Data-centre technicians replace failed power supplies in modular network switches while the switch keeps running. They need a plug-in AC power supply module that one person can remove and fit from the aisle without tools. It must be impossible to draw the module out of its socket while the mains cord is plugged in. Several modules share the load. Air at up to 35 °C enters from behind the bay and must leave towards the aisle. The gap around the module must not leak radio noise. Insulation follows IEC 62368-1.

The bay and backplane already exist. The maker assembles and tests electronics in house. It has the usual contract suppliers for machining, plastics, casting, forging, extrusion, sheet metal, wire forming, finishing and circuit boards.

| Item | Target or limit |
|---|---|
| Volume | 20,000 a year |
| Output | 12 V, 250 A |
| Mains | 200–240 V, 16 A at most, cord with C19 connector |
| Mains gap ridden through at full load | 10 ms |
| Bay opening | 71 × 106 mm; nothing rigid may touch walls or roof |
| Lip on bay floor | in the module's leftmost 3.5 mm; 8.5 high, 2 thick, front 2 behind the bay face |
| Backplane socket | board edge 1.6 × 59, keyed, middle 1 right of centre, underside 8 above floor, ending 270 behind the bay face |
| Backplane guide holes | for 5 mm pins, 44 apart, 20 above floor; tips 4 past the board edge |
| Socket | 150 N to mate or part; free after 5 mm |
| Hand force to mate or part | 50 N at most |
| Hand load with module jammed | 100 N without damage |
| Finger force to release | 10 N at most |
| Projection from bay face, cord out | 35 mm at most |
| Mass | 3 kg at most |
| Air temperature rise | 25 K at most |
| Live parts, through air | 2 mm to earth, 4 mm to output; out of reach of a 15 mm test pin |

# The design

**What the brief comes down to**

The hard numbers are 250 A at the back, about 200 W of heat in a narrow box, and a 150 N socket worked with 50 N of hand force. The 200 W is my loss estimate. It needs 200 / (1.2 × 1005 × 20) = 8.3 l/s of air at a 20 K rise.

**Fitting 3000 W between the bay face and the backplane**

1. **Two decks.** The boards are 106, 143.5 and 197 mm long. End to end they need 446.5 mm, and the board edge must end 270 mm behind the bay face. So the mains filter and output boards lie below, and the power board lies above on 40 mm spacers. The lower deck takes the 33 mm transformer. The upper deck has 52 mm under the lined roof for 47.2 mm heat sinks and 45 mm capacitors.

2. **Output stage at the back.** With the rectifiers at the front, 250 A would travel some 200 mm each way. In 72 mm² of copper that wastes about 6 W and adds some 260 g. Instead the transformer sits mid-length, and two copper bars 66 mm long run back towards the card edge.

3. **Fan at the back, blowing forwards.** At the front it would run in air 20 K warmer and compete with inlet and latch for the face. One 60 × 38 fan centred 59 mm up feeds both decks. Its free flow of 60 CFM is 28 l/s, over three times the need. The front has 124 vents, 4 mm square at 5 mm pitch, about 1,950 mm² open.

**Making 12 V from the mains**

4. **A 400 V bus and a half bridge.** The half bridge puts 200 V on a 16:1:1 transformer, which gives 12.5 V before losses. Three 560 µF capacitors hold the bus. A 10 ms gap takes 32 J and lowers it from 400 to about 349 V, so the resonant stage must then raise its gain by about 15 %.

5. **Copper that also cools.** The busbars are 4 mm thick. At their lowest, under the fan, they are 18 mm high: 250 / 72 = 3.5 A/mm². The output rectifiers sit beside two folded 2 mm copper plates, which carry the winding's current and stand in the air stream.

6. **Finned aluminium for the primary.** One nine-fin extrusion serves two lengths, 104 mm for 52 W and 36 mm for 18 W. Counting the fins alone, at an assumed 30 W/m²K, both run about 50 K above the air.

**Getting 150 N out of one hand**

7. **A lever handle.** A straight pull would need the full 150 N. The handle pivots 20 mm above the floor, and the middle of its grip is 75 mm higher. Its left arm ends in two toes that straddle the bay's lip. The rear toe bears 17.8 mm below the pivot, so mating takes 150 × 17.8 / 75 = 36 N before friction.

8. **Idle travel first.** On opening, the front toe swings free for about 37°, then pushes on the lip. At 60° it has moved the module 6 mm. There the toe meets the cover's edge, a heel on the other arm meets the front panel, and the handle becomes the pull.

9. **The cord as interlock.** A separate shutter would add a moving piece. Instead the handle's crossbar lies just above the plug. By 8° it has dropped 3 mm and strikes any plug at least 23.5 mm high. The rear toe is then still behind the lip. A lower plug is struck later: the crossbar starts 14.7 mm above the inlet's middle and drops 5.6 mm by 15°, so it catches plugs 2 × (14.7 − 5.6) = 18.2 mm high. The toe then still stops the module after 4.2 mm. Either plug must keep its height as far out as the crossbar, about 28 mm in front of the panel. With the handle open, the crossbar stands in front of the inlet.

10. **Zinc for the handle.** The worst jam is 6 mm short of home, where the rear toe bears only 12.5 mm below the pivot. At 100 N on the grip it takes 100 × 75 / 12.5 = 600 N. Its elbow is 8.5 deep, lies about 9.2 mm off that force and has an inside radius of 3.5 mm. PC-ABS would break; die-cast zinc yields at about 220 MPa. An elbow 2.1 thick, like the upper arms, would see some 218 MPa in plain bending, and about 353 with its inside curve counted. So the arms' feet are 5.5 thick, which leaves 5.3 at the elbow after draft. Bending with the curve then gives 5520 × 3.4 / (8.5 × 5.3 × 0.85 × 3.5) = 140 MPa. The direct pull adds 600 / 45 = 13, and the lip, which bears up to 2.05 mm off the elbow's middle when the module sits 0.5 mm to the right, adds 31: 184 MPa in all. The toes' pocket is wide enough for these feet, and the lamps sit to the right of it.

11. **A hook that a pull cannot open.** The barbs catch the front panel level with the hook's pin. Lifting the red button turns the hook 10° and drops the barbs 2.5 mm, against an overlap of 1.3 mm. The spring gives 12 N when closed. It acts 6 mm from the pin and the finger about 13.5 mm, so release takes 5.3 to 7 N.

**Closing the box**

12. **1 mm galvanised steel throughout.** It shields, carries the earth and takes clinched fasteners. Drawn collars give the M3 screws 2.1 mm of thread. The base is stepped at the lower left to pass the lip.

13. **Sprung finger strips on top and sides.** They rise 1.5 mm. The gap to the bay is never over 1 mm, so they always touch.

14. **Distance and film.** The power board starts 18 mm behind the face. Polycarbonate film 0.4 mm thick lines floor, roof and sides.

**How each piece is made**

- Cover, base, panels: progressive dies; the panels' top and bottom flanges on a brake. This asks for one thickness and holes clear of bends.
- Handle: zinc die casting with two side slides, drilled and powder coated. It asks for draft and a cored grip.
- Button: moulded PC-ABS, cored, without undercuts.
- Hook and retainer: stamped, then hardened. Finger strips: stamped from stainless spring strip and formed. Latch spring: coiled from spring steel wire.
- Pivots: cold-headed, drilled, tapped, zinc plated.
- Busbars and rectifier plates: blanked copper, tinned.
- Heat sinks: extruded, sawn, drilled, tapped.
- Liners and labels: die-cut adhesive film.
- Boards: heavy-copper FR4 for power; a small upright card for control.
- Bought: fan, C20 inlet, transformer, chokes, capacitors, semiconductors, lamps, guide pins, spacers, fasteners.

**Order of assembly**

1. Clinch standoffs and earth stud into the base; lay the floor liner.
2. Solder the boards, with the primary's power semiconductors already screwed to their sinks.
3. Screw down filter and output boards with the spacers, and fasten the earth lug.
4. Screw the power board on top.
5. Fit the front panel with inlet and lamps, then the rear panel with guide pins and fan. Finish the wiring while the sides are open.
6. Line the cover, clip in the finger strips, and screw it on.
7. Build the latch into the handle, set the handle between the cheeks, and drive the two pivot screws.
8. Label and test.

**Check against the brief**

| Target | Verdict |
|---|---|
| 12 V, 250 A | missed below about 202 V: the input cap leaves 250 × 16 / 16.2 = 247 A at 200 V; does the buyer accept that? From 202 V up, to be tested |
| 16 A input | not shown yet, needs a cap: full load at 200 V would take 3200 / 200 = 16.0 A before power factor, about 16.2 A at 0.99. The control card must hold the input to 16 A by limiting the output current, which it needs to do only below about 202 V, or slightly higher to allow for its sensing error. That limiter is still to be designed and tested |
| 10 ms gap | to be tested at 335 V on the bus, not just 349: the capacitors may be 20 % under their rating, and the gain must then rise by about 19 % |
| Bay opening | met: 70 × 105 rigid; only the strips and the 0.1 mm labels stand proud |
| Lip | met: the step clears it by 0.5 mm above and, with the module centred in the bay, 0.5 mm beside |
| Board edge, guide pins | met: edge ends at 270, pins at 274 |
| Free after 5 mm | met: 6 mm |
| 50 N hand force | 36 N before friction; to be tested |
| 100 N jammed | not shown: 184 MPa at the elbow against 220 for cold zinc; to be tested, also in the warm outlet air, where zinc is weaker. Its yield at about 55 °C must be found first, and the elbow thickened if that is too low. The pivots and cheeks, which take some 700 N, must be worked out too |
| 10 N release | met: about 7 N at full travel, before friction |
| 35 mm projection | met: 29 mm with the handle shut |
| 3 kg | met by estimate: 2.6 kg |
| 25 K air rise | to be tested with the decks' real resistance |
| Clearances | 2.5 mm from sleeved capacitor cans to the case side, 2.9 mm from boost sink to finger strip, 5.6 mm from live sink screws to busbar; board copper and wires to be tested. Of the two wires to the transformer's primary, one passes only 2.3 mm over a rectifier plate and the other less than 4 mm over the return busbar, against 4 mm to output: both must be rerouted or get reinforced insulation |
| 15 mm test pin | met: 18 mm |
| Interlock | to be tested with the slimmest and the shortest C19 grip; holds for plugs 18.2 mm high or more at the crossbar |
| Load sharing, swap in a running switch | open: the model has no current sharing, and no transistors that keep a failed module from loading the common 12 V. Both must be designed in, and their loss added to the 200 W |
| Radio noise, IEC 62368-1 | to be tested |
| 20,000 a year | suits the dies and moulds chosen; not costed |

Known trade-offs: the side liner is cut open around the finger strip, so the front end of the boost sink faces bare steel there. With air entering at 35 °C the primary's sinks may reach 35 + 20 + 50 = 105 °C, so their cooling needs a test. This one is no settled trade-off: the semiconductors' own temperature must be worked out, and the sinks or the airflow enlarged if it is too high. The case has no dust or water seal.

The module can't be released until load sharing and the input cap are designed, the handle is shown to hold when warm, the primary's wires are made safe and its semiconductors shown to stay cool enough, the slimmest and shortest plugs are tried and the buyer has answered on the 247 A.

design.py (build123d, millimetres) builds the pieces and their assembly, and ends with product, the parts list, where each made piece names the folder of its shop programs. Part 1 of 2:

FILE: design.py
"""Hot-swap 3000 W power supply module for a modular network switch: 200-240 V in, 12 V 250 A out."""

from math import cos, hypot, radians, sin, tan

from build123d import *


# Case. Its pieces share one origin, under the middle of the front face.
WIDTH, HEIGHT, LENGTH = 70, 105, 255
SHEET, BEND = 1, 0.8
FOLD = SHEET + BEND
SIDE = WIDTH / 2
INSIDE, CEILING, FLOOR = SIDE - SHEET, HEIGHT - SHEET, SHEET
REBATE, REBATE_TOP = -31, 9  # the step along the lower left edge, which runs over the bay's lip
TOE_WALL, TOE_ROOM = -27, 19  # the pocket in which the toes swing
BASE_TOP, FLANGE, TOP_FLANGE, CHIN_X = 21, 12, 19, -19
CHEEK_FRONT, CHEEK_Z = -16, (15.5, 41)
SIDE_SLOTS = [(34.5, 39.5, 9, 2), (95, 44, 1.5, 12), (215, 74, 1.5, 16)]  # y, z, length, height
SCREW, SCREW_HOLE, SINK_D, SINK_DEPTH, COLLAR = 3, 3.4, 4.8, 0.7, 1.1
END_SCREW, TOP_SCREW_X, TOP_SCREW_Y, BASE_SCREW_Y, BASE_SCREW_Z = 7, 25, 14, (28, 234), 15.5
FRONT_SCREW_Z, REAR_SCREW_Z = (47.5, 86.5), (40, 97)
STOP_SCREW_Z, CHIN_SCREW_X, HEEL_SCREW_X = 13, (-12, 26), 18  # behind the handle's stop and from below
VENT, VENT_PITCH, VENT_COLUMNS, VENT_ROWS, VENT_LOW = 4, 5, 12, 11, 36
INLET_X, INLET_Z, INLET_BODY = 6.5, 17.5, (32, 24.4)
BLADES, BLADE_TAIL = [(6.5, 4), (-6.5, 4), (0, -4)], 28  # C20: line, neutral, earth
LAMP_X, LAMP_Z, LAMP_HOLE = -21.8, (16.5, 8.5), 4.5
FAN, FAN_DEPTH, FAN_HOLES, FAN_Z = 60, 38, 50, 59  # fan 60, blowing into both decks
GUIDE_PIN, GUIDE_HOLE, GUIDE_X, GUIDE_Z = (5, 20), 5.5, 22, 20  # two pins enter the backplane ahead of the card edge
EARTH_AT, LUG_TURN = (-14.5, 27), 10
FINGERS, FINGER_PITCH, FINGER_Y, FINGER_Z = 9, 4.75, 54, 61.5
FINGER_SHEET, FINGER_BEND, FINGER_SPAN, FINGER_RISE, FINGER_HOOK = 0.1, 0.4, 13, 1.5, 0.5
FINGER_SLOT, FINGER_SLOTS = 1.8, FINGER_SPAN + 0.5  # the width of each of a strip's two slots, and across both
FILM, LABEL, ROOF_LINER_Y = 0.4, 0.1, 138
RATING_AT, WARNING_AT, SEAL_AT = (0, 136), (3, 30), (53, 30)

# Handle and latch, about the same origin
PIVOT_Y, PIVOT_Z, PIVOT_D, HUB, SWING = -5.5, 20, 5, 5, 60
PIVOT_HEAD = (7, 1.5)  # across its flats, and height
WASHER = 0.8  # the wave washer, squeezed from 1.1
ARM, WALL, DRAFT = 2.3, 2.5, 1
FOOT, FOOT_TOP = 5.5, 35  # the arms' thickness below this height, where the toes' elbow takes a jam
HANDLE_SIDE = INSIDE - WASHER
HANDLE_FRONT, ARM_FRONT = -26, -20
PARTING = HANDLE_FRONT + WALL
GRIP_Z, GRIP_END_Z, GRIP_ROOM = (87, 104), (89, 101), 29.7
BAR_Z, BAR_DEPTH, PLUG_ROOM, PLUG_TOP = (28, 42), 4, 39, 32.2
GUARD_Z, GUARD_WIDTH, RIB_Y = 15.5, 7, -14
LIP_Y, LIP_TOP = (2, 4), 8.5  # the lip on the bay's floor, under the rebate, with the module home
FRONT_TOE, REAR_TOE, TOE_ROOT = (-12, -7), (8.5, 15.5), LIP_TOP + 1.5  # y of their flanks, and z where they part
TOE_SHOULDER = (7, 23)  # the rear toe's back fills the pocket, and passes under the front panel's flange when open
HEEL_Y = -11
LATCH_X, LATCH_Y, LATCH_Z, LATCH_PIN, PRESS = -20, -13, 91, (2, 24), 10
BUTTON, BUTTON_Z, NOTCH_TOP = (18.6, 5.5, 6), 90.2, 95.4
HOOK_WIDTH, HOOK_HEIGHT, BARB, PEG, PEG_PITCH = 16.5, 5, 1.3, 2, 8
WINDOW_X, WINDOW_Z = (-27.5, -12.5), (84, 90)  # the barbs catch level with the latch pin, so a pull can't turn them out
SPRING_Z, SPRING_D, SPRING_WIRE, SPRING_FREE, SPRING_PEG = 97, 4.5, 0.6, 14.5, (3, 0.5)
RETAINER_Y, BOSS_PITCH, BOSS_Z, RETAINER_PILOT = LATCH_Y + LATCH_PIN[0] / 2, 12, 98.3, (1.8, 7)
SPRING_FITTED = RETAINER_Y - PARTING - SHEET

# Boards on two decks, each about the case's x and y with its underside at z = 0
BOARD, POWER_BOARD, BOARD_WIDTH, LOWER, SPACER = 1.6, 2, 62, 8, 40
UPPER = LOWER + BOARD + SPACER
LOWER_LEFT, FILTER_Y, OUTPUT_Y = REBATE + SHEET + 0.5, (36, 125), (126.5, 252)
POWER_Y = (18, 215)  # nothing live lies within reach of a 15 mm test pin through the vents
TONGUE_X, TONGUE_END, KEY_X, KEY_Y = (-28.5, 30.5), 270, (3, 4.5), 257  # card edge 1.6 thick, keyed between its poles
POST_X, POST_HOLE, FILTER_SCREW_Y, OUTPUT_SCREW_Y = 25.5, 3.2, 120, (130.5, 234)
FILTER_SPACERS, OUTPUT_SPACERS = [(-POST_X, 23), (POST_X, 47), (-POST_X, 98)], [(-POST_X, 211), (POST_X, 211)]
SPACERS = FILTER_SPACERS + OUTPUT_SPACERS
CARD, CARD_AT = (64, 45, 1.6), (-30, 30, 0)  # the upright control card, and its corner on the power board
HEADER_PINS, HEADER_Y, HEADER_Z, HEADER_REACH = (0, 1, 2, 3, 4, 5, 6, 7, 8, 11, 12), 5, 3, 5

# The primary's heat sinks, about the middle of their foot
SINK_X, SINK_FOOT, SINK_WEB, SINK_FINS, SINK_TAP = 17, 6, (-0.5, 4.5), (-14, 14), 6
SINK_THROUGH = SINK_WEB[1] - SINK_WEB[0] + 1.5  # the tap's way through the web
FINS, FIN, FIN_PITCH, FIN_LOW = 9, 1.4, 5, 6.5
DEVICE_HOLE_Z, RECTIFIER_HOLE_Z, DEVICE_TOP, PAD = 19, 15.5, 25, 0.3
DEVICE_LEAD, DEVICE, RECTIFIER_BODY = 2.7, (16, 5, 21, 15), (30, 4.6, 20, 11)  # back to leads; TO-247 and GBJ: width, thickness, height, lower edge to hole
BOOST_SCREWS = [(-36, RECTIFIER_HOLE_Z), *[(y, DEVICE_HOLE_Z) for y in (-11, 7, 25, 43)]]
BOOST_Y, BOOST_SINK = 106, (104, BOOST_SCREWS, (-2, 29))  # length, screws of the devices, screws from below
BRIDGE_Y, BRIDGE_SINK = 178, (36, [(y, DEVICE_HOLE_Z) for y in (-9, 9)], (0, 14))

# The output's copper plates carry its current and shed its 35 W in the fan's stream
PLATE_Y, PLATE_HEIGHT, PLATE_TAB = 176, 32, 3.5  # their front edge, and how far they stand above and below the board's top
BUSBAR, BUSBAR_TABS, BUSBAR_X = (66, 4, 18), (6, 6, 11.5), (17.5, -10)  # length, thickness, height under the fan; count, width, pitch; plus, return
DRAIN, DRAIN_TABS, DRAIN_X = (30, 2, 7), (3, 5, 11), (-22, 2)  # the rectifiers' sinks: length, thickness, reach of the fold
TRANSFORMER_AT, TERMINAL, PRIMARY_TABS = (1.5, 150), (3, 24, 7), [(x, -27, 25) for x in (-5, 5)]  # a terminal's thickness, height and lap


def spread(count, pitch):
    return [(k - (count - 1) / 2) * pitch for k in range(count)]


# Leads of the large parts: x, y and the size of the hole along x and y
LEADS = {
    "Filter choke": [(x, y, 2, 2) for x in (-7.5, 7.5) for y in (-5, 5)],
    "Boost choke": [(x, 0, 2.4, 2.4) for x in (-12, 12)],
    "Small choke": [(x, 0, 2.4, 2.4) for x in (-10, 10)],
    "Bulk capacitor": [(x, 0, 2, 2) for x in (-5, 5)],
    "Transistor": [(x, -DEVICE_LEAD, 1.5, 1.5) for x in (-5.45, 0, 5.45)],
    "Diode": [(x, -DEVICE_LEAD, 1.5, 1.5) for x in (-5.45, 5.45)],
    "Rectifier": [(x, -DEVICE_LEAD, 1.5, 1.5) for x in (-12.5, -2.5, 5, 12.5)],
    "Transformer": [(x, y, 1.5, 1.5) for x in (-22, 22) for y in (-8, 8)],
    "Busbar": [(x, 0, BUSBAR_TABS[1] + 2.8, BUSBAR[1] + 0.5) for x in spread(*BUSBAR_TABS[::2])],
    "Drain": [(x, 0, DRAIN_TABS[1] + 1.4, DRAIN[1] + 0.5) for x in spread(*DRAIN_TABS[::2])],
    "Wire tab": [(x, 0, 1.4, 1.4) for x in (-2.5, 2.5)],
    "Header": [(0, 2.54 * k, 1, 1) for k in HEADER_PINS],
}


def on_sink(y, screws, pad=PAD):
    """Places of devices on a heat sink's right face."""
    return [Pos(SINK_X + SINK_WEB[1] + pad, y + at) * Rot(Z=90) for at, _ in screws]


# Places of the large parts on their boards
FILTER_CHOKES = [Pos(10, 70), Pos(10, 97)]
INPUT_CHOKE, BOOST_CHOKE, TANK_CHOKE = Pos(-10, 56) * Rot(Z=90), Pos(8, 29.5), Pos(-5, 204.5)
BULK = [Pos(-16.5, 149 + y) * Rot(Z=180) for y in spread(3, 31)]
RECTIFIER = on_sink(BOOST_Y, BOOST_SINK[1], pad=0)[0]  # its back is insulated, and bedded in thermal grease
BOOST_DIODES = on_sink(BOOST_Y, BOOST_SINK[1][3:])
TRANSISTORS = on_sink(BOOST_Y, BOOST_SINK[1][1:3]) + on_sink(BRIDGE_Y, BRIDGE_SINK[1])
HEADER = Pos(CARD_AT[0] + HEADER_REACH, CARD_AT[1] + HEADER_Y)
CARD_HEADER = Pos(HEADER_Y, HEADER_Z) * Rot(Z=-90)
TRANSFORMER = Pos(TRANSFORMER_AT)
BUSBARS = [Pos(x, PLATE_Y + BUSBAR[0] / 2) * Rot(Z=90) for x in BUSBAR_X]
DRAINS = [Pos(x, PLATE_Y + DRAIN[0] / 2) * Rot(Z=turn) for x, turn in zip(DRAIN_X, (90, -90))]
SINK_SCREWS = [(SINK_X, y + at) for y, sink in ((BOOST_Y, BOOST_SINK), (BRIDGE_Y, BRIDGE_SINK)) for at in sink[2]]

# Wire ends on the boards. Each heavy wire is soldered into its board first, and its other end is pushed on a 6.3 mm tab
MAINS_IN, FILTER_OUT = [(-17, 40), (16, 42)], [(-15, 121.5), (15, 121.5)]
POWER_IN, TANK_OUT = [(6, 76), (6, 66.5)], [(-12, 212), (4, 191.5)]
STANDBY_OUT, STANDBY_IN, FAN_PLUG = (-26, 86), (29, 140), (29, 160)
FEEDBACK_OUT, FEEDBACK_IN, LAMP_PLUGS = (-26.5, 156), (56.5, 25), [(-26.5, 139), (-26.5, 146)]
WIRE_HOLE, WIRE_TAB = 2.4, (6.3, 0.8, 10)


def posts(*rows):
    return [(x, y) for y in rows for x in (-POST_X, POST_X)]


def site(x, y, z, *out):
    """A screw's place on the outside of the case, with z pointing out."""
    return Plane((x, y, z), z_dir=out).location


def both_sides(y, *heights):
    return [site(s * SIDE, y, z, s, 0, 0) for z in heights for s in (-1, 1)]


def on_top(y):
    return [site(s * TOP_SCREW_X, y, HEIGHT, 0, 0, 1) for s in (-1, 1)]


STANDOFFS = SPACERS + posts(FILTER_SCREW_Y, *OUTPUT_SCREW_Y)
FRONT_SCREWS = on_top(TOP_SCREW_Y) + both_sides(END_SCREW, *FRONT_SCREW_Z) + both_sides(END_SCREW, STOP_SCREW_Z)[1:]
REAR_SCREWS = on_top(LENGTH - END_SCREW) + both_sides(LENGTH - END_SCREW, *REAR_SCREW_Z)
BASE_SCREWS = [at for y in BASE_SCREW_Y for at in both_sides(y, BASE_SCREW_Z)]
CHIN_SCREWS = [site(x, END_SCREW, 0, 0, 0, -1) for x in CHIN_SCREW_X]
HEEL_SCREWS = [site(x, LENGTH - END_SCREW, 0, 0, 0, -1) for x in (-HEEL_SCREW_X, HEEL_SCREW_X)]
PIVOTS = both_sides(PIVOT_Y, PIVOT_Z)
FAN_SCREWS = [site(x, LENGTH, FAN_Z + z, 0, 1, 0) for x in (-FAN_HOLES / 2, FAN_HOLES / 2) for z in (-FAN_HOLES / 2, FAN_HOLES / 2)]
GUIDE_PINS = [site(x, LENGTH - SHEET, GUIDE_Z, 0, 1, 0) for x in (-GUIDE_X, GUIDE_X)]
RETAINER_SCREWS = [site(LATCH_X + s * BOSS_PITCH / 2, RETAINER_Y + SHEET, BOSS_Z, 0, 1, 0) for s in (-1, 1)]
HOOK_PEG, RETAINER_PEG = site(LATCH_X, PARTING + SHEET, SPRING_Z, 0, 1, 0), site(LATCH_X, RETAINER_Y, SPRING_Z, 0, -1, 0)
STRIPS = [Pos(0, FINGER_Y, HEIGHT), *(Pos(s * SIDE, FINGER_Y, FINGER_Z) * Rot(Y=90 * s) for s in (-1, 1))]
UP, DOWN = (Align.CENTER, Align.CENTER, Align.MIN), (Align.CENTER, Align.CENTER, Align.MAX)


def across(y):
    """The x, z plane at y; it faces the front."""
    return Plane.XZ.offset(-y)


def span(x0, x1, y0, y1, radius=0, mode=Mode.ADD):
    """A rectangle between limits, in the open sketch."""
    with Locations(((x0 + x1) / 2, (y0 + y1) / 2)):
        if radius:
            RectangleRounded(abs(x1 - x0), abs(y1 - y0), radius, mode=mode)
        else:
            Rectangle(abs(x1 - x0), abs(y1 - y0), mode=mode)


def outline(*corners):
    """A face through corners (x, y) or (x, y, radius)."""
    with BuildSketch() as s:
        Polygon(*[c[:2] for c in corners], align=None)
        for c in corners:
            if len(c) > 2:
                fillet(s.vertices().sort_by_distance((*c[:2], 0))[0], c[2])
    return s.sketch


def symmetric(*right):
    """A face from the corners of its right half."""
    return outline(*right, *[(-c[0], *c[1:]) for c in right[::-1]])


def folded(*corners, thick=SHEET, radius=BEND):
    """The section of a bent sheet, from the corners of its middle line."""
    with BuildSketch() as s:
        with BuildLine():
            FilletPolyline(*corners, radius=radius + thick / 2)
        trace(line_width=thick)
    return s.sketch


def flange(start, end, inward, way, length):
    """A flange bent from a panel along y (way 1 or -1); start to end is its outer corner."""
    along, inward = Vector(end) - Vector(start), Vector(inward)
    plane = Plane(start, x_dir=inward, z_dir=inward.cross(Vector(0, way, 0)))
    with BuildPart() as p:
        with BuildSketch(plane):
            add(folded((FOLD + 1, SHEET / 2), (SHEET / 2, SHEET / 2), (SHEET / 2, length)))
        extrude(amount=along.length, dir=along.normalized())
    return p.part


def countersinks(sites):
    with Locations(*sites):
        Cone(SCREW_HOLE / 2, SINK_D / 2, SINK_DEPTH, align=DOWN, mode=Mode.SUBTRACT)
        Cylinder(SCREW_HOLE / 2, SHEET, align=DOWN, mode=Mode.SUBTRACT)


def collars(sites):
    """Drawn and tapped M3 collars in the inner sheet."""
    with Locations(*sites), Locations((0, 0, -SHEET)):
        Cylinder((SCREW + SHEET) / 2, SHEET + COLLAR, align=DOWN)
        Cylinder(SCREW / 2, SHEET + COLLAR, align=DOWN, mode=Mode.SUBTRACT)


def vent_grid(rows, low):
    return [((i - (VENT_COLUMNS - 1) / 2) * VENT_PITCH, low + k * VENT_PITCH) for i in range(VENT_COLUMNS) for k in range(rows)]


def under_toe(z):
    """The point of the cover's edge on which the front toe's flank lands when the handle is open."""
    return PIVOT_Y + (FRONT_TOE[1] - PIVOT_Y + (PIVOT_Z - z) * sin(radians(SWING))) / cos(radians(SWING)), z


def make_cover():
    with BuildPart() as p:
        with BuildSketch(across(CHEEK_FRONT)):
            x, z = SIDE - SHEET / 2, HEIGHT - SHEET / 2
            add(folded((-x, REBATE_TOP), (-x, z), (x, z), (x, FOLD)))
        extrude(amount=CHEEK_FRONT - LENGTH)
        with BuildPart(mode=Mode.INTERSECT):  # the front edge, with a cheek for each pivot
            low, high = CHEEK_Z
            cheek = [(0, high, 1), (CHEEK_FRONT, high, 12), (CHEEK_FRONT, low, 8)]
            for side, edge in ((-1, [(*under_toe(low), 1), under_toe(FOLD)]), (1, [(0, low, 1), (0, FOLD, 1)])):
                with BuildSketch(Plane.YZ):
                    add(outline((LENGTH, FOLD), (LENGTH, HEIGHT), (0, HEIGHT), *cheek, *edge))
                extrude(amount=side * WIDTH)
        with BuildSketch(Plane.YZ.offset(-SIDE)):
            for y, z, length, height in SIDE_SLOTS:
                with Locations((y, z)):
                    RectangleRounded(length, height, 0.5)
        extrude(amount=SHEET, mode=Mode.SUBTRACT)
        with BuildSketch(*STRIPS):
            with GridLocations(0, FINGER_SLOTS - FINGER_SLOT, 1, 2):
                RectangleRounded(FINGERS * FINGER_PITCH + 1, FINGER_SLOT, 0.5)
        extrude(amount=-SHEET, mode=Mode.SUBTRACT)
        countersinks(FRONT_SCREWS + REAR_SCREWS + BASE_SCREWS + PIVOTS)
    return p.part


def make_base():
    """The module slides on its flat underside; both panels lap inside it."""
    with BuildPart() as p:
        with BuildSketch(across(0)):
            x, step, z = INSIDE - SHEET / 2, REBATE + SHEET / 2, SHEET / 2
            add(folded((-x, BASE_TOP), (-x, REBATE_TOP + (x + step) * tan(radians(30))), (step, REBATE_TOP), (step, z), (x, z), (x, BASE_TOP)))
        extrude(amount=SHEET - LENGTH)
        with BuildSketch():  # room for the toes and the front panel's flanges
            span(-SIDE, REBATE + FOLD + 0.5, 0, TOE_ROOM)
            span(-SIDE, TOE_WALL, 0, REAR_TOE[1])
            span(-SIDE, CHIN_X, 0, END_SCREW)
            span(INSIDE - FOLD - 0.5, SIDE, 0, FLANGE + 0.5)
            with Locations(*STANDOFFS):
                Circle(2.1)
            with Locations(EARTH_AT):
                Circle(2)
        extrude(amount=BASE_TOP, mode=Mode.SUBTRACT)
        collars(BASE_SCREWS)
        countersinks(CHIN_SCREWS + HEEL_SCREWS)
    return p.part


def make_front_panel():
    edge, top, step, low = INSIDE - FOLD, CEILING - FOLD, TOE_WALL + FOLD, FLOOR + FOLD
    pocket, arm_x, arm_z = 30.5, -27.3, 33  # the top of the toes' pocket, and the corner that the left arm swings through
    vents = [(x, z) for x, z in vent_grid(VENT_ROWS, VENT_LOW)
             if (z > VENT_LOW or abs(x - INLET_X) > INLET_BODY[0] / 2 - 1) and (z < WINDOW_Z[0] or x not in WINDOW_X)]
    with BuildPart() as p:
        with BuildSketch(across(0)):
            Polygon((step, low), (edge, low), (edge, top), (-edge, top), (-edge, arm_z), (arm_x, arm_z),
                    (arm_x, pocket + 1.2), (step + 0.6, pocket + 1.2), (step + 0.6, pocket), (step, pocket), align=None)
        extrude(amount=-SHEET)
        add(flange((1 - edge, 0, CEILING), (edge - 1, 0, CEILING), (0, 0, -1), 1, TOP_FLANGE))
        add(flange((CHIN_X, 0, FLOOR), (edge - 1, 0, FLOOR), (0, 0, 1), 1, FLANGE))
        add(flange((INSIDE, 0, low + 1), (INSIDE, 0, top - 1), (-1, 0, 0), 1, FLANGE))
        add(flange((-INSIDE, 0, arm_z), (-INSIDE, 0, top - 1), (1, 0, 0), 1, FLANGE))
        add(flange((TOE_WALL, 0, low), (TOE_WALL, 0, pocket), (1, 0, 0), 1, TOE_ROOM - 0.5))
        collars(FRONT_SCREWS + CHIN_SCREWS)
        with BuildSketch(across(0)):
            with Locations((INLET_X, INLET_Z)):
                RectangleRounded(INLET_BODY[0] + 0.2, INLET_BODY[1] + 0.2, 0.5)
            with Locations(*[(LAMP_X, z) for z in LAMP_Z]):
                Circle(LAMP_HOLE / 2)
            for x in WINDOW_X:  # windows for the hooks
                span(x - VENT / 2, x + VENT / 2, *WINDOW_Z, 0.5)
            with Locations(*vents):
                RectangleRounded(VENT, VENT, 0.5)
        extrude(amount=-SHEET, mode=Mode.SUBTRACT)
    return p.part

def make_rear_panel():
    """Its lower left corner follows the rebate, and so passes the bay's lip."""
    edge, top, low, slot = INSIDE - FOLD, CEILING - FOLD, FLOOR + FOLD, LOWER + BOARD + 1.5
    vents = [(x, z) for x, z in vent_grid(VENT_COLUMNS, FAN_Z - (VENT_COLUMNS - 1) / 2 * VENT_PITCH) if hypot(x, z - FAN_Z) < FAN / 2 - 1]
    with BuildPart() as p:
        with BuildSketch(across(LENGTH)):
            Polygon((REBATE, low), (INSIDE - SHEET, low), (INSIDE - SHEET, BASE_TOP - 3), (edge, BASE_TOP - 2), (edge, top), (-edge, top),
                    (-edge, slot + 1), (REBATE, slot), align=None)
        extrude(amount=SHEET)
        add(flange((1 - edge, LENGTH, CEILING), (edge - 1, LENGTH, CEILING), (0, 0, -1), -1, FLANGE))
        add(flange((-28, LENGTH, FLOOR), (28, LENGTH, FLOOR), (0, 0, 1), -1, FLANGE))
        for s in (-1, 1):
            add(flange((s * INSIDE, LENGTH, BASE_TOP + 0.5), (s * INSIDE, LENGTH, top - 1), (-s, 0, 0), -1, FLANGE))
        collars(REAR_SCREWS + HEEL_SCREWS)
        with BuildSketch(across(LENGTH)):
            with Locations((0, FAN_Z)), GridLocations(FAN_HOLES, FAN_HOLES, 2, 2):
                Circle(2.5)
            with Locations((0, GUIDE_Z)), GridLocations(2 * GUIDE_X, 0, 2, 1):
                Circle(GUIDE_HOLE / 2)
            span(TONGUE_X[0] - 0.7, TONGUE_X[1] + 0.7, LOWER - 1.5, slot, 1)
            with Locations(*vents):
                RectangleRounded(VENT, VENT, 0.5)
        extrude(amount=SHEET, mode=Mode.SUBTRACT)
    return p.part

def make_finger_strip():
    """Its feet stand on the land between the cover's two slots. Its hooks point outward under the cover, so pressing the arch drives them further in."""
    leg, hook, over = FINGER_SPAN / 2, FINGER_SLOTS / 2 + FINGER_HOOK, FINGER_SHEET / 2
    right = [(leg - FINGER_SLOT - 0.2, over), (leg, over), (leg, -SHEET - over), (hook, -SHEET - over)]
    with BuildPart() as p:
        with BuildSketch(Plane.YZ):
            add(folded(*[(-y, z) for y, z in right[::-1]], (0, FINGER_RISE), *right, thick=FINGER_SHEET, radius=FINGER_BEND))
        extrude(amount=FINGERS * FINGER_PITCH / 2, both=True)
        with Locations((0, -2.5, 0)), GridLocations(FINGER_PITCH, 0, FINGERS - 1, 1):  # the rear hook ties the fingers together
            Box(0.5, FINGER_SPAN, 4 * FINGER_RISE, mode=Mode.SUBTRACT)
    return p.part


def between_arms():
    """The room between the handle's arms, which is narrower between their feet, and widens to the rear by the draft."""
    with BuildPart() as p:
        for thick, low in ((FOOT, -HEIGHT), (ARM, FOOT_TOP)):
            half = [(HANDLE_SIDE - thick + y * tan(radians(DRAFT)), y) for y in (-50, 40)]
            with BuildSketch(Plane.XY.offset(low)):
                Polygon(*half, *[(-x, y) for x, y in half[::-1]], align=None)
            extrude(amount=2 * HEIGHT)
    return p.part


def on_stop(y):
    """The point of the closed handle's heel that meets the front panel when it is open."""
    return y, PIVOT_Z + ((y - PIVOT_Y) * cos(radians(SWING)) + PIVOT_Y) / sin(radians(SWING))


def make_handle(drilled=True):
    low, high = BAR_Z
    back, roof = PIVOT_Y + HUB, GRIP_Z[1] - WALL
    rib, crown = 2 * LATCH_X + GRIP_ROOM, [(31, GRIP_END_Z[1]), (29.5, GRIP_Z[1])]
    guards = [INLET_X - 0.5 + side * (PLUG_ROOM + GUARD_WIDTH) / 2 for side in (-1, 1)]
    arm = [(back, GRIP_END_Z[0] + 3), (ARM_FRONT, GRIP_END_Z[0] + 3), (ARM_FRONT, high + 1, 2), (PARTING, high - 1), (PARTING, low + 1)]
    toe = [(FRONT_TOE[0], 0, 1), (FRONT_TOE[1], 5, 6)]
    claw = [(REAR_TOE[0], TOE_ROOT, 3.5), (LIP_Y[1] - 0.6, 1.5, 0.7), (REAR_TOE[0] + 1, 1.5, 2), (REAR_TOE[1], TOE_ROOT - 2, 5), (*TOE_SHOULDER, 8)]
    fork = [(FRONT_TOE[0], TOE_ROOT, 5), *toe, (FRONT_TOE[1], TOE_ROOT, 2), *claw, (back, low, 8)]
    heel = [(*on_stop(HEEL_Y), 1.5), (*on_stop(back), HUB)]
    with BuildPart() as p:
        for side, foot in ((-1, fork), (1, heel)):  # arms; the left one ends in the ejector's toes
            with BuildSketch(Plane.YZ.offset(side * HANDLE_SIDE)):
                add(outline(*arm, *foot))
            extrude(amount=2 * FOOT, dir=(-side, 0, 0))
        add(between_arms(), mode=Mode.SUBTRACT)
        with BuildSketch(Plane.YZ.offset(-HANDLE_SIDE)):  # the front toe stands out flush with the case, and lands on the cover's edge
            add(outline((FRONT_TOE[0], TOE_ROOT, 1), *toe, (FRONT_TOE[1], TOE_ROOT, 0.5)))
        extrude(amount=HANDLE_SIDE - SIDE)

        with BuildPart() as grip:
            with BuildSketch(across(PARTING)):
                add(symmetric((SIDE, GRIP_END_Z[0]), (SIDE, GRIP_END_Z[1]), *crown))
            extrude(amount=PARTING, taper=DRAFT)
            Box(2 * HANDLE_SIDE, LENGTH, 2 * HEIGHT, mode=Mode.INTERSECT)
            with BuildSketch(across(PARTING)):
                add(symmetric((29.5, GRIP_Z[0]), (30.5, GRIP_END_Z[0]), (HANDLE_SIDE, GRIP_END_Z[0]), (HANDLE_SIDE, GRIP_END_Z[1]), *crown))
            extrude(amount=WALL)
            fillet(grip.faces().sort_by(Axis.Y)[0].edges(), 1.2)
            with BuildSketch(across(PARTING)):  # hollow, open to the rear and below for the fingers
                add(symmetric((GRIP_ROOM, 80), (GRIP_ROOM, roof - 3), (28, roof)))
            extrude(amount=PARTING - 1, taper=-DRAFT, mode=Mode.SUBTRACT)
            with BuildSketch(across(PARTING)):  # the button's notch
                span(-GRIP_ROOM, rib, 80, NOTCH_TOP)
            extrude(amount=WALL, mode=Mode.SUBTRACT)
            with BuildSketch(across(PARTING)):  # two screw bosses and a rib for the latch pin
                x = BOSS_PITCH / 2 - 2.5
                add(outline((-30.5, NOTCH_TOP + 0.5), (LATCH_X - x, NOTCH_TOP + 0.5, 2), (LATCH_X - x, roof + 1), (-28.5, roof + 1), (-30.5, roof - 2)))
                add(outline((LATCH_X + x, roof + 1), (LATCH_X + x, NOTCH_TOP + 0.5, 2), (rib, NOTCH_TOP + 0.5), (rib, GRIP_Z[0]),
                            (rib + 4, GRIP_Z[0]), (rib + 4, NOTCH_TOP), (rib, BOSS_Z), (rib, roof + 1)))
            extrude(amount=PARTING - RETAINER_Y, taper=DRAFT)

        with BuildSketch(Plane.YZ.offset(LATCH_X)):  # seats of the latch pin
            add(outline((LATCH_Y - 1.1, LATCH_Z - 1.1, 1), (1, LATCH_Z - 1.35), (1, LATCH_Z + 1.35), (LATCH_Y - 1.1, LATCH_Z + 1.1, 1)))
        extrude(amount=LATCH_PIN[1] / 2 + 0.2, both=True, mode=Mode.SUBTRACT)

        with BuildPart() as bar:  # crossbar, and the guards that flank the plug
            with BuildSketch(across(HANDLE_FRONT)):
                span(-HANDLE_SIDE, HANDLE_SIDE, low, high, 1)
                span(guards[0] + GUARD_WIDTH / 2, guards[1] - GUARD_WIDTH / 2, 0, PLUG_TOP - 1, mode=Mode.SUBTRACT)
                with Locations(*[(x, low) for x in guards]):
                    SlotOverall(2 * (low - GUARD_Z), GUARD_WIDTH, rotation=90)
                with Locations((sum(guards) / 2, PLUG_TOP - 2)):
                    SlotOverall(PLUG_ROOM + 4, 4, mode=Mode.SUBTRACT)
            extrude(amount=-BAR_DEPTH)
            fillet(bar.faces().sort_by(Axis.Y)[0].edges(), 0.6)

        with BuildPart():  # rib behind the right guard
            with BuildSketch(across(PARTING)):
                x = guards[1] - GUARD_WIDTH / 2
                add(outline((x, GUARD_Z, 3), (x + 3.5, GUARD_Z), (x + 3.5, low + 1), (x, low + 1)))
            extrude(amount=PARTING - RIB_Y, taper=DRAFT)
            with BuildSketch(Plane.YZ):
                add(outline((HANDLE_FRONT, GUARD_Z), (RIB_Y, GUARD_Z, 4), (RIB_Y, high), (HANDLE_FRONT, high)))
            extrude(amount=SIDE, mode=Mode.INTERSECT)

        if drilled:
            with Locations(*PIVOTS):
                Cylinder(PIVOT_D / 2, FOOT + 3, align=DOWN, mode=Mode.SUBTRACT)
            with Locations(*RETAINER_SCREWS), Locations((0, 0, -SHEET)):
                Hole(RETAINER_PILOT[0] / 2, RETAINER_PILOT[1])
    return p.part


def spring_peg(at):
    """A half-sheared peg, and the pit behind it."""
    with Locations(at):
        Cylinder(SPRING_PEG[0] / 2, SPRING_PEG[1], align=UP)
        with Locations((0, 0, -SHEET)):
            Cylinder(SPRING_PEG[0] / 2, SPRING_PEG[1], align=UP, mode=Mode.SUBTRACT)


def make_latch_hook():
    low, high = LATCH_Z - HOOK_HEIGHT / 2, LATCH_Z + HOOK_HEIGHT / 2
    catch, edge, nose = SHEET + 0.45, WINDOW_Z[1], WINDOW_Z[1] - 3
    with BuildPart() as p:
        with BuildSketch(Plane((LATCH_X, 0, nose))):
            x, y = (HOOK_WIDTH - SHEET) / 2, PARTING + SHEET / 2
            add(folded((-x, 7), (-x, y), (x, y), (x, 7)))
        extrude(amount=2 * HOOK_HEIGHT)
        with BuildSketch(Plane.YZ.offset(LATCH_X)):
            add(outline((PARTING, low), (-11, low), (-7, nose), (6, nose, 0.5), (6, nose + 1.1, 0.5), (catch + 0.8, edge + BARB), (catch, edge + BARB),
                        (catch, edge - 0.4), (-4, edge - 0.4), (-10, high), (PARTING, high)))
            with Locations((LATCH_Y, LATCH_Z)):
                Circle(LATCH_PIN[0] / 2 + 0.1, mode=Mode.SUBTRACT)
        extrude(amount=HOOK_WIDTH, both=True, mode=Mode.INTERSECT)
        with BuildSketch(across(PARTING)):  # the spring's tab
            span(LATCH_X - 2.8, LATCH_X + 2.8, LATCH_Z, SPRING_Z + 2.7, 0.5)
        extrude(amount=-SHEET)
        with BuildSketch(across(PARTING)), Locations((LATCH_X, LATCH_Z)), GridLocations(PEG_PITCH, 0, 2, 1):
            Circle(PEG / 2 + 0.05)
        extrude(amount=-SHEET, mode=Mode.SUBTRACT)
        spring_peg(HOOK_PEG)
    return p.part


def make_retainer():
    """It backs the spring, and holds the latch pin against a pull on the latched handle."""
    wide, narrow, top, neck = BOSS_PITCH / 2 + 2.7, HOOK_WIDTH / 2 - SHEET - 0.5, BOSS_Z + 2.7, BOSS_Z - 3.5
    right = [(narrow, LATCH_Z - 2.5, 1), (narrow, neck), (wide, neck, 0.5), (wide, top, 2.5)]
    with BuildPart() as p:
        with BuildSketch(across(RETAINER_Y)), Locations((LATCH_X, 0)):
            add(symmetric(*right))
        extrude(amount=-SHEET)
        with Locations(*RETAINER_SCREWS):
            Hole(1.2)
        spring_peg(RETAINER_PEG)
    return p.part


def make_button(staked=True, cored=True):
    """About the middle of its back, pointing up z; two pegs are heat-staked over the hook."""
    width, depth, height = BUTTON
    head, head_height = 3.2, 0.6
    with BuildPart() as p:
        with BuildSketch():
            RectangleRounded(width, height, 1.2)
        extrude(amount=depth, taper=DRAFT)
        fillet(p.faces().sort_by(Axis.Z)[-1].edges(), 0.9)
        if cored:
            with BuildSketch():
                Rectangle(PEG_PITCH - 2.4, height - 3)
                with GridLocations(PEG_PITCH + 5, 0, 2, 1):
                    Rectangle(2.6, height - 3)
            extrude(amount=depth - 1.5, taper=DRAFT, mode=Mode.SUBTRACT)
        with Locations((0, LATCH_Z - BUTTON_Z)), GridLocations(PEG_PITCH, 0, 2, 1):
            Cylinder(PEG / 2, SHEET + (0 if staked else head_height * (head / PEG) ** 2), align=DOWN)
            if staked:
                with Locations((0, 0, -SHEET)):
                    Cylinder(head / 2, head_height, align=DOWN)
    return p.part


def make_latch_spring():
    with BuildPart() as p:
        Cylinder(SPRING_D / 2, SPRING_FITTED, align=UP)
        Hole(SPRING_D / 2 - SPRING_WIRE)
    return p.part


def pivot_profile(head):
    """Radius and height round the pivot before it is drilled; z = 0 is the cheek's outside."""
    shank, seat = PIVOT_D / 2 - 0.05, -SHEET - WASHER - FOOT - 0.2
    return [(0, seat - PIVOT_HEAD[1]), (head, seat - PIVOT_HEAD[1]), (head, seat), (shank, seat), (shank, -SHEET), (0, -SHEET)]


def turned(*profile):
    with BuildPart() as p:
        with BuildSketch(Plane.XZ):
            Polygon(*profile, align=None)
        revolve(axis=Axis.Z)
    return p.part


def make_pivot():
    """A sleeve nut, which a case screw draws against the cheek; its head holds the arm on the wave washer."""
    with BuildPart() as p:
        add(turned(*pivot_profile(PIVOT_HEAD[0])))
        with BuildSketch():
            RegularPolygon(PIVOT_HEAD[0] / 2, 6, major_radius=False)
            Circle(SCREW / 2, mode=Mode.SUBTRACT)
        extrude(amount=-10, mode=Mode.INTERSECT)
    return p.part


def make_heat_sink(length, devices, screws):
    with BuildPart() as p:
        with BuildSketch(Plane.XZ):
            add(sink_section())
        extrude(amount=length / 2, both=True)
        with Locations(*[site(SINK_WEB[1], y, z, 1, 0, 0) for y, z in devices]):
            Hole(SCREW / 2, SINK_THROUGH)
            Hole(1.25, SINK_THROUGH + 1.5)
            with Locations((0, 0, -SINK_THROUGH - 1.5)):  # the drill's point, where it ends in a fin
                Cone(0, 1.25, 0.75, align=(Align.CENTER, Align.CENTER, Align.MAX), mode=Mode.SUBTRACT)
        with Locations(*[site(0, y, 0, 0, 0, -1) for y in screws]):
            Hole(SCREW / 2, SINK_TAP)
            Hole(1.25, SINK_TAP + 2)
    return p.part


def sink_section():
    """Fins all down the left, and over the devices on the right; the foot stands back from their pads."""
    fins = [FIN_LOW + k * FIN_PITCH for k in range(FINS)]
    with BuildSketch() as s:
        span(-SINK_FOOT / 2, SINK_FOOT / 2, 0, fins[1] + FIN / 2)
        span(*SINK_WEB, 3, fins[-1])
        for z in fins:
            span(SINK_FINS[0], SINK_FINS[1] if z > DEVICE_TOP else 0, z - FIN / 2, z + FIN / 2)
        fillet(s.vertices(), 0.5)
    return s.sketch


def make_boost_sink():
    return make_heat_sink(*BOOST_SINK)


def make_bridge_sink():
    return make_heat_sink(*BRIDGE_SINK)


def plate_tabs(count, width, pitch):
    """Tabs that are soldered through the board, in the open sketch."""
    for x in spread(count, pitch):
        span(x - width / 2, x + width / 2, -PLATE_TAB, 3, 1.5)


def make_busbar():
    """Tall in the fan's stream, low under the fan."""
    length, thick, low = BUSBAR
    step = LENGTH - SHEET - FAN_DEPTH - 3 - PLATE_Y - length / 2
    with BuildPart() as p:
        with BuildSketch(Plane.XZ):
            add(outline((-length / 2, 0), (length / 2, 0), (length / 2, low, 2), (step, low, 2), (step, PLATE_HEIGHT, 2), (-length / 2, PLATE_HEIGHT, 2)))
            plate_tabs(*BUSBAR_TABS)
        extrude(amount=thick / 2, both=True)
    return p.part


def make_rectifier_sink():
    """Soldered beside the drains of eight transistors, it brings them one end of the winding; its fold hangs down as a second fin."""
    length, thick, reach = DRAIN
    with BuildPart() as p:
        with BuildSketch(Plane.YZ):
            top = PLATE_HEIGHT - thick / 2
            add(folded((0, -PLATE_TAB), (0, top), (reach, top), (reach, 6), thick=thick, radius=thick))
        extrude(amount=length / 2, both=True)
        with BuildSketch(Plane.XZ):
            span(-length / 2, length / 2, 0, PLATE_HEIGHT + 1)
            plate_tabs(*DRAIN_TABS)
        extrude(amount=2 * reach, both=True, mode=Mode.INTERSECT)
    return p.part


def film(face, thick):
    with BuildPart() as p:
        with BuildSketch():
            add(face)
        extrude(amount=thick)
    return p.part


def make_floor_liner():
    with BuildSketch() as s:
        span(-28.5, 28.5, FILTER_Y[0] - 3, OUTPUT_SCREW_Y[1] - 5, 1)
        with Locations(*[(x + 2 * x / POST_X, y) for x, y in STANDOFFS]):
            SlotOverall(10, 6, mode=Mode.SUBTRACT)
    return film(s.sketch, FILM)


def make_roof_liner():
    return film(RectangleRounded(BOARD_WIDTH, 150, 2), FILM)


def make_side_liner():
    """About the middle of the finger strip, whose hooks it clears."""
    with BuildSketch() as s:
        span(-39, 39, FLANGE + 1 - FINGER_Y, 176, 2)
        RectangleRounded(FINGERS * FINGER_PITCH + 3, FINGER_SLOTS + 4, 1, mode=Mode.SUBTRACT)
    return film(s.sketch, FILM)


def make_rating_label():
    return film(RectangleRounded(52, 136, 2), LABEL)


def make_warning_label():
    return film(outline((-11, -12, 2), (11, -12, 2), (0, 12, 2)), LABEL)


def make_seal_label():
    return film(RectangleRounded(12, 18, 1), LABEL)


def lead_holes(kind, places):
    with Locations(*places):
        for x, y, length, width in LEADS[kind]:
            with Locations((x, y)):
                if length > width:
                    SlotOverall(length, width, mode=Mode.SUBTRACT)
                else:
                    Circle(width / 2, mode=Mode.SUBTRACT)


def round_holes(places, diameter):
    with Locations(*places):
        Circle(diameter / 2, mode=Mode.SUBTRACT)


def make_filter_board():
    """An ear at the front left lies under the first spacer."""
    (front, rear), (x, y), right = FILTER_Y, FILTER_SPACERS[0], BOARD_WIDTH / 2
    with BuildSketch() as s:
        add(outline((LOWER_LEFT, y - 4, 1), (x + 4, y - 4, 1), (x + 4, front, 1), (right, front, 1), (right, rear, 1), (LOWER_LEFT, rear, 1)))
        round_holes(FILTER_SPACERS + posts(FILTER_SCREW_Y), POST_HOLE)
        round_holes(MAINS_IN, WIRE_HOLE)
        lead_holes("Wire tab", FILTER_OUT)
        lead_holes("Filter choke", FILTER_CHOKES)
    return film(s.sketch, BOARD)


def make_power_board():
    with BuildSketch() as s:
        span(-BOARD_WIDTH / 2, BOARD_WIDTH / 2, *POWER_Y, 1)
        round_holes(SPACERS + SINK_SCREWS, POST_HOLE)
        round_holes(POWER_IN + TANK_OUT, WIRE_HOLE)
        lead_holes("Boost choke", [BOOST_CHOKE])
        lead_holes("Small choke", [INPUT_CHOKE, TANK_CHOKE])
        lead_holes("Bulk capacitor", BULK)
        lead_holes("Rectifier", [RECTIFIER])
        lead_holes("Diode", BOOST_DIODES)
        lead_holes("Transistor", TRANSISTORS)
        lead_holes("Header", [HEADER])
    return film(s.sketch, POWER_BOARD)

def make_output_board():
    """Its right edge steps in ahead of the base's rear screw."""
    (front, rear), (x0, x1), right, step = OUTPUT_Y, TONGUE_X, LOWER_LEFT + BOARD_WIDTH, BASE_SCREW_Y[1] - 6
    with BuildSketch() as s:
        add(outline((LOWER_LEFT, front, 1), (right, front, 1), (right, step), (x1, step, 1), (x1, TONGUE_END - 1), (x1 - 1, TONGUE_END),
                    (x0 + 1, TONGUE_END), (x0, TONGUE_END - 1), (x0, rear, 0.6), (LOWER_LEFT, rear)))
        span(*KEY_X, KEY_Y, TONGUE_END + 1, 0.7, mode=Mode.SUBTRACT)
        round_holes(OUTPUT_SPACERS + posts(*OUTPUT_SCREW_Y), POST_HOLE)
        lead_holes("Transformer", [TRANSFORMER])
        lead_holes("Busbar", BUSBARS)
        lead_holes("Drain", DRAINS)
    return film(s.sketch, BOARD)


def make_control_card():
    with BuildSketch() as s:
        span(0, CARD[0], 0, CARD[1], 1)
        lead_holes("Header", [CARD_HEADER])
    return film(s.sketch, CARD[2])


# Bought parts


def leads(kind, top):
    """The part's leads, from inside its body down through the board."""
    for x, y, hole, _ in LEADS[kind]:
        with Locations((x, y, top)):
            Cylinder(hole / 2 - 0.15, top + POWER_BOARD + 1.5, align=DOWN)


def make_choke(kind, diameter, thick):
    """A wound toroid, upright on its base."""
    with BuildPart() as p:
        with BuildSketch(Plane.XY.offset(diameter / 2 + 1)):
            span(diameter / 5, diameter / 2, -thick / 2, thick / 2, diameter / 8)
        revolve(axis=Axis((0, 0, diameter / 2 + 1), (0, 1, 0)))
        Box(2 * LEADS[kind][-1][0] + 4, thick - 2, 2, align=UP)
        leads(kind, 1)
    return p.part


def make_bulk_capacitor():
    with BuildPart() as p:
        Cylinder(15, 45, align=UP)
        fillet(p.edges().filter_by(GeomType.CIRCLE), 1)
        leads("Bulk capacitor", 1)
    return p.part


def make_transformer():
    """A PQ50 core with its winding, two primary tabs, and three copper terminals that lap the rectifiers' sinks and the plus busbar."""
    (x0, y0), (thick, height, lap) = TRANSFORMER_AT, TERMINAL
    terminals = [DRAIN_X[0] + (DRAIN[1] + thick) / 2, DRAIN_X[1] - (DRAIN[1] + thick) / 2, BUSBAR_X[0] - (BUSBAR[1] + thick) / 2]
    with BuildPart() as p:
        Box(50, 32, 33, align=UP)
        with Locations((0, 0, 6)):
            Cylinder(21, 22, align=UP)
        with BuildSketch(Plane.XY.offset(5)):
            for x in terminals:
                span(x - x0 - thick / 2, x - x0 + thick / 2, 0, PLATE_Y + lap - y0)
        extrude(amount=height)
        with Locations(*[site(*at, 0, 1, 0) for at in PRIMARY_TABS]):
            Box(*WIRE_TAB, align=UP)
        leads("Transformer", 1)
    return p.part

def make_device(kind, hole_z, width, thick, height, below):
    """A TO-247 or GBJ package, with its back on y = 0."""
    with BuildPart() as p:
        with BuildSketch(Plane.XZ):
            span(-width / 2, width / 2, hole_z - below, hole_z - below + height)
            round_holes([(0, hole_z)], 3.6)
        extrude(amount=thick)
        leads(kind, 5)
    return p.part


def make_pad():
    with BuildPart() as p:
        with BuildSketch(Plane.XZ):
            span(-8.6, 8.6, 2, DEVICE_TOP + 0.3)
            round_holes([(0, DEVICE_HOLE_Z)], 3.2)
        extrude(amount=-PAD)
    return p.part


def make_wire_tab():
    with BuildPart() as p:
        Box(*WIRE_TAB, align=UP)
        leads("Wire tab", 1)
    return p.part


def make_guide_pin():
    """Its head lies inside the panel, and its knurl is 0.15 over the hole."""
    r, length, knurl = GUIDE_PIN[0] / 2, GUIDE_PIN[1], (GUIDE_HOLE + 0.15) / 2
    return turned((0, -0.6), (3.7, -0.6), (3.7, 0), (knurl, 0), (knurl, SHEET), (r, SHEET), (r, length - 2.5), (r - 1.5, length), (0, length))


def make_header():
    """Right-angle pins from the power board into the control card."""
    height, bar = CARD_AT[2] + HEADER_Z, HEADER_REACH - CARD[2]
    with BuildPart() as p:
        with BuildSketch():
            span(-bar, 1.25, -1.27, LEADS["Header"][-1][1] + 1.27)
        extrude(amount=height + 1.25)
        leads("Header", 1)
        with Locations(*[site(0, y, height, -1, 0, 0) for _, y, *_ in LEADS["Header"]]):
            Cylinder(0.35, HEADER_REACH + 0.8, align=UP)
    return p.part


def make_inlet():
    """IEC 60320 C20, snap-in; z points out of the panel."""
    width, height = INLET_BODY
    with BuildPart() as p:
        with BuildSketch():
            RectangleRounded(35, 26, 1.5)
        extrude(amount=2)
        with BuildSketch():
            RectangleRounded(width, height, 1)
        extrude(amount=-21)
        for s in (-1, 1):
            with BuildSketch(Plane.XZ):
                Polygon((s * (width / 2 - 0.5), -SHEET), (s * (width / 2 + 0.6), -SHEET), (s * (width / 2 - 0.5), -7), align=None)
            extrude(amount=4, both=True)
        with BuildSketch(Plane.XY.offset(2)):
            RectangleRounded(29, 21, 2.5)
        extrude(amount=-20, mode=Mode.SUBTRACT)
        with Locations(*BLADES):
            Box(6, 2, 50, mode=Mode.SUBTRACT)
    return p.part


def make_blade(reach):
    with BuildPart() as p:
        with Locations((0, 0, -BLADE_TAIL)):
            Box(6, 2, 10 + reach, align=UP)
        chamfer(p.faces().sort_by(Axis.Z)[-1].edges(), 0.5)
    return p.part


def make_lamp_clip():
    r = LAMP_HOLE / 2
    groove = [(1.5, -4.2), (1.9, -4.2), (1.9, -5.2), (1.55, -5.2), (1.9, -5.9)]  # takes the LED's rim
    return turned(*groove, (r, -5.9), (r, -4), (r + 0.3, -SHEET), (r, -SHEET), (r, 0), (3, 0), (3, 0.3), (2.6, 0.5), (2.2, 0.5), (1.5, -0.8))


def make_led():
    with BuildPart() as p:
        Cylinder(1.9, 1, align=UP)
        Cylinder(1.5, 3.66, align=UP)
        with Locations((0, 0, 3.66)):
            Sphere(1.5, rotation=(0, 0, 90))
        with GridLocations(2.5, 0, 2, 1):
            Box(0.5, 0.5, 4, align=DOWN)
    return p.part


def make_fan():
    with BuildPart() as p:
        with BuildSketch():
            RectangleRounded(FAN, FAN, 4)
            Circle(FAN / 2 - 1.25, mode=Mode.SUBTRACT)
            with GridLocations(FAN_HOLES, FAN_HOLES, 2, 2):
                Circle(2.15, mode=Mode.SUBTRACT)
        extrude(amount=FAN_DEPTH)
        with Locations((0, 0, FAN_DEPTH)):  # motor and struts
            Cylinder(15, 10, align=DOWN)
            with PolarLocations(0, 2):
                Box(FAN - 1, 1.5, 8, align=DOWN)
                Box(1.5, FAN - 1, 8, align=DOWN)
            Cylinder(2, FAN_DEPTH - 6, align=DOWN)
    return p.part


def make_impeller():
    with BuildPart() as p:
        with Locations((0, 0, 3)):
            Cylinder(15, 24.5, align=UP)
        with Locations((0, 0, 15)), PolarLocations(20.5, 5):
            Box(13, 1.2, 20, rotation=(35, 0, 0))
        with Locations((0, 0, 5.9)):
            Cylinder(2.05, FAN_DEPTH, align=UP, mode=Mode.SUBTRACT)
    return p.part


def recess(z, size):
    """A cross recess in the screw head at z."""
    with BuildSketch(Plane.XY.offset(z)) as s:
        Rectangle(size, size / 4)
        Rectangle(size / 4, size)
    return extrude(s.sketch, amount=-size / 3, mode=Mode.PRIVATE)


def make_flat_screw():
    with BuildPart() as p:
        add(turned((0, -4), (1.2, -4), (SCREW / 2, -3.7), (SCREW / 2, (SCREW - SINK_D) / 2), (SINK_D / 2, 0), (0, 0)))
        add(recess(0, 2.8), mode=Mode.SUBTRACT)
    return p.part


def make_pan_screw(d, length, head, height):
    with BuildPart() as p:
        Cylinder(head / 2, height, align=UP)
        fillet(p.edges().sort_by(Axis.Z)[-1], height / 2)
        Cylinder(d / 2, length, align=DOWN)
        add(recess(height, d), mode=Mode.SUBTRACT)
    return p.part


def make_ring(bore, outside, height):
    return turned((bore / 2, 0), (outside / 2, 0), (outside / 2, height), (bore / 2, height))


def make_nut(d, flats, height):
    with BuildSketch() as s:
        RegularPolygon(flats / 2, 6, major_radius=False)
        Circle(d / 2, mode=Mode.SUBTRACT)
    return film(s.sketch, height)


def make_spacer():
    with BuildPart() as p:
        with BuildSketch():
            RegularPolygon(2.75, 6, major_radius=False)
        extrude(amount=SPACER)
        Cylinder(SCREW / 2, 6, align=DOWN)
        with Locations((0, 0, SPACER)):
            Hole(SCREW / 2, 8)
    return p.part


def make_earth_lug():
    with BuildPart() as p:
        with BuildSketch():
            Circle(4)
            span(0, 8, -2, 2)
            Circle(2.15, mode=Mode.SUBTRACT)
        extrude(amount=0.8)
        with Locations((10, 0, 2)):
            Cylinder(2, 7, rotation=(0, 90, 0))
    return p.part


def copies(name, count, first=1):
    return [f"{name}-{k}" for k in range(first, first + count)]


def put(names, way=None, travel=30, **more):
    step = {"put": [names] if isinstance(names, str) else names, **more}
    return {**step, "from": way, "travel": travel} if way else step


def wire(d, colour, *points):
    """A wire on the case through (x, y, z, direction)."""
    return {"d": d, "finish": f"{colour} plastic", "through": [["case", p[:3], p[3]] for p in points]}


if __name__ == "__main__":
    lower, upper = Pos(Z=LOWER + BOARD), Pos(Z=UPPER + POWER_BOARD)
    inlet = across(0).location * Pos(INLET_X, INLET_Z)
    lamps = [across(0).location * Pos(LAMP_X, z) for z in LAMP_Z]
    fan = across(LENGTH - SHEET).location * Pos(0, FAN_Z)
    earth = Pos(*EARTH_AT, FLOOR)
    device_screws = [upper * at * site(0, -body[1], z, 0, -1, 0)
                     for at, z, body in [(RECTIFIER, RECTIFIER_HOLE_Z, RECTIFIER_BODY), *((at, DEVICE_HOLE_Z, DEVICE) for at in BOOST_DIODES + TRANSISTORS)]]
    case_screws = CHIN_SCREWS + HEEL_SCREWS + FRONT_SCREWS + REAR_SCREWS + BASE_SCREWS
    board_screws = ([lower * Pos(at) for at in posts(FILTER_SCREW_Y, *OUTPUT_SCREW_Y)] + [upper * Pos(at) for at in SPACERS]
                    + [site(*at, UPPER, 0, 0, -1) for at in SINK_SCREWS])
    strip, pivot, busbar, pad, spacer, clip, led = make_finger_strip(), make_pivot(), make_busbar(), make_pad(), make_spacer(), make_lamp_clip(), make_led()
    liner, capacitor = make_side_liner(), make_bulk_capacitor()
    transistor, diode = make_device("Transistor", DEVICE_HOLE_Z, *DEVICE), make_device("Diode", DEVICE_HOLE_Z, *DEVICE)
    filter_choke, small_choke, blade = make_choke("Filter choke", 28, 16), make_choke("Small choke", 26, 14), make_blade(15)
    flat_screw, board_screw, device_screw = make_flat_screw(), make_pan_screw(3, 6, 5.6, 2.4), make_pan_screw(3, 10, 5.6, 2.4)
    fan_screw, latch_screw = make_pan_screw(4.8, 13, 9.1, 4), make_pan_screw(2.2, 6.5, 4.2, 1.8)
    standoff, washer = make_ring(3, 4.2, LOWER), make_ring(5.3, 10, WASHER)
    rectifier_sink, wire_tab, guide_pin = make_rectifier_sink(), make_wire_tab(), make_guide_pin()

    assembly = Compound(children=[
        Location() * make_base(),  # Base-1
        Location() * make_cover(),  # Cover-1
        Location() * make_front_panel(),  # Front panel-1
        Location() * make_rear_panel(),  # Rear panel-1
        *[at * flat_screw for at in case_screws + PIVOTS],  # Case screw
        *[at * guide_pin for at in GUIDE_PINS],  # Guide pin
        *[at * strip for at in STRIPS],  # Finger strip
        Pos(*RATING_AT, HEIGHT) * make_rating_label(),  # Rating label-1
        Pos(*WARNING_AT, HEIGHT) * make_warning_label(),  # Warning label-1
        Pos(-SIDE, *SEAL_AT) * Rot(Y=-90) * make_seal_label(),  # Seal label-1
        Pos(Z=FLOOR) * make_floor_liner(),  # Floor liner-1
        Pos(0, ROOF_LINER_Y, CEILING - FILM) * make_roof_liner(),  # Roof liner-1
        *[at * Pos(Z=-SHEET - FILM) * liner for at in STRIPS[1:]],  # Side liner
        Location() * make_handle(),  # Handle-1
        *[at * pivot for at in PIVOTS],  # Pivot
        *[at * Pos(Z=-SHEET - WASHER) * washer for at in PIVOTS],  # Wave washer
        across(PARTING).location * Pos(LATCH_X, BUTTON_Z) * make_button(),  # Button-1
        Location() * make_latch_hook(),  # Latch hook-1
        site(LATCH_X - LATCH_PIN[1] / 2, LATCH_Y, LATCH_Z, 1, 0, 0) * Cylinder(LATCH_PIN[0] / 2, LATCH_PIN[1], align=UP),  # Latch pin-1
        HOOK_PEG * make_latch_spring(),  # Latch spring-1
        Location() * make_retainer(),  # Retainer-1
        *[at * latch_screw for at in RETAINER_SCREWS],  # Retainer screw
        inlet * make_inlet(),  # Inlet-1
        *[inlet * Pos(at) * blade for at in BLADES[:2]],  # Inlet pin
        inlet * Pos(BLADES[2]) * make_blade(18),  # Inlet earth pin-1
        *[at * clip for at in lamps],  # LED clip
        lamps[0] * Pos(Z=-5.2) * led,  # Fault LED-1
        lamps[1] * Pos(Z=-5.2) * led,  # Power LED-1
        fan * make_fan(),  # Fan-1
        fan * make_impeller(),  # Fan impeller-1
        *[at * fan_screw for at in FAN_SCREWS],  # Fan screw
        earth * Pos(Z=-SHEET) * Cylinder(2, 10, align=UP),  # Earth stud-1
        earth * make_ring(4.3, 8, 1.2),  # Toothed washer-1
        earth * Pos(Z=1.2) * Rot(Z=LUG_TURN) * make_earth_lug(),  # Earth lug-1
        earth * Pos(Z=2) * make_nut(4, 7, 3.2),  # Earth nut-1
        *[Pos(at) * standoff for at in STANDOFFS],  # Standoff
        *[lower * Pos(at) * spacer for at in SPACERS],  # Spacer
        *[at * board_screw for at in board_screws],  # Board screw

        Pos(Z=LOWER) * make_filter_board(),  # Filter board-1
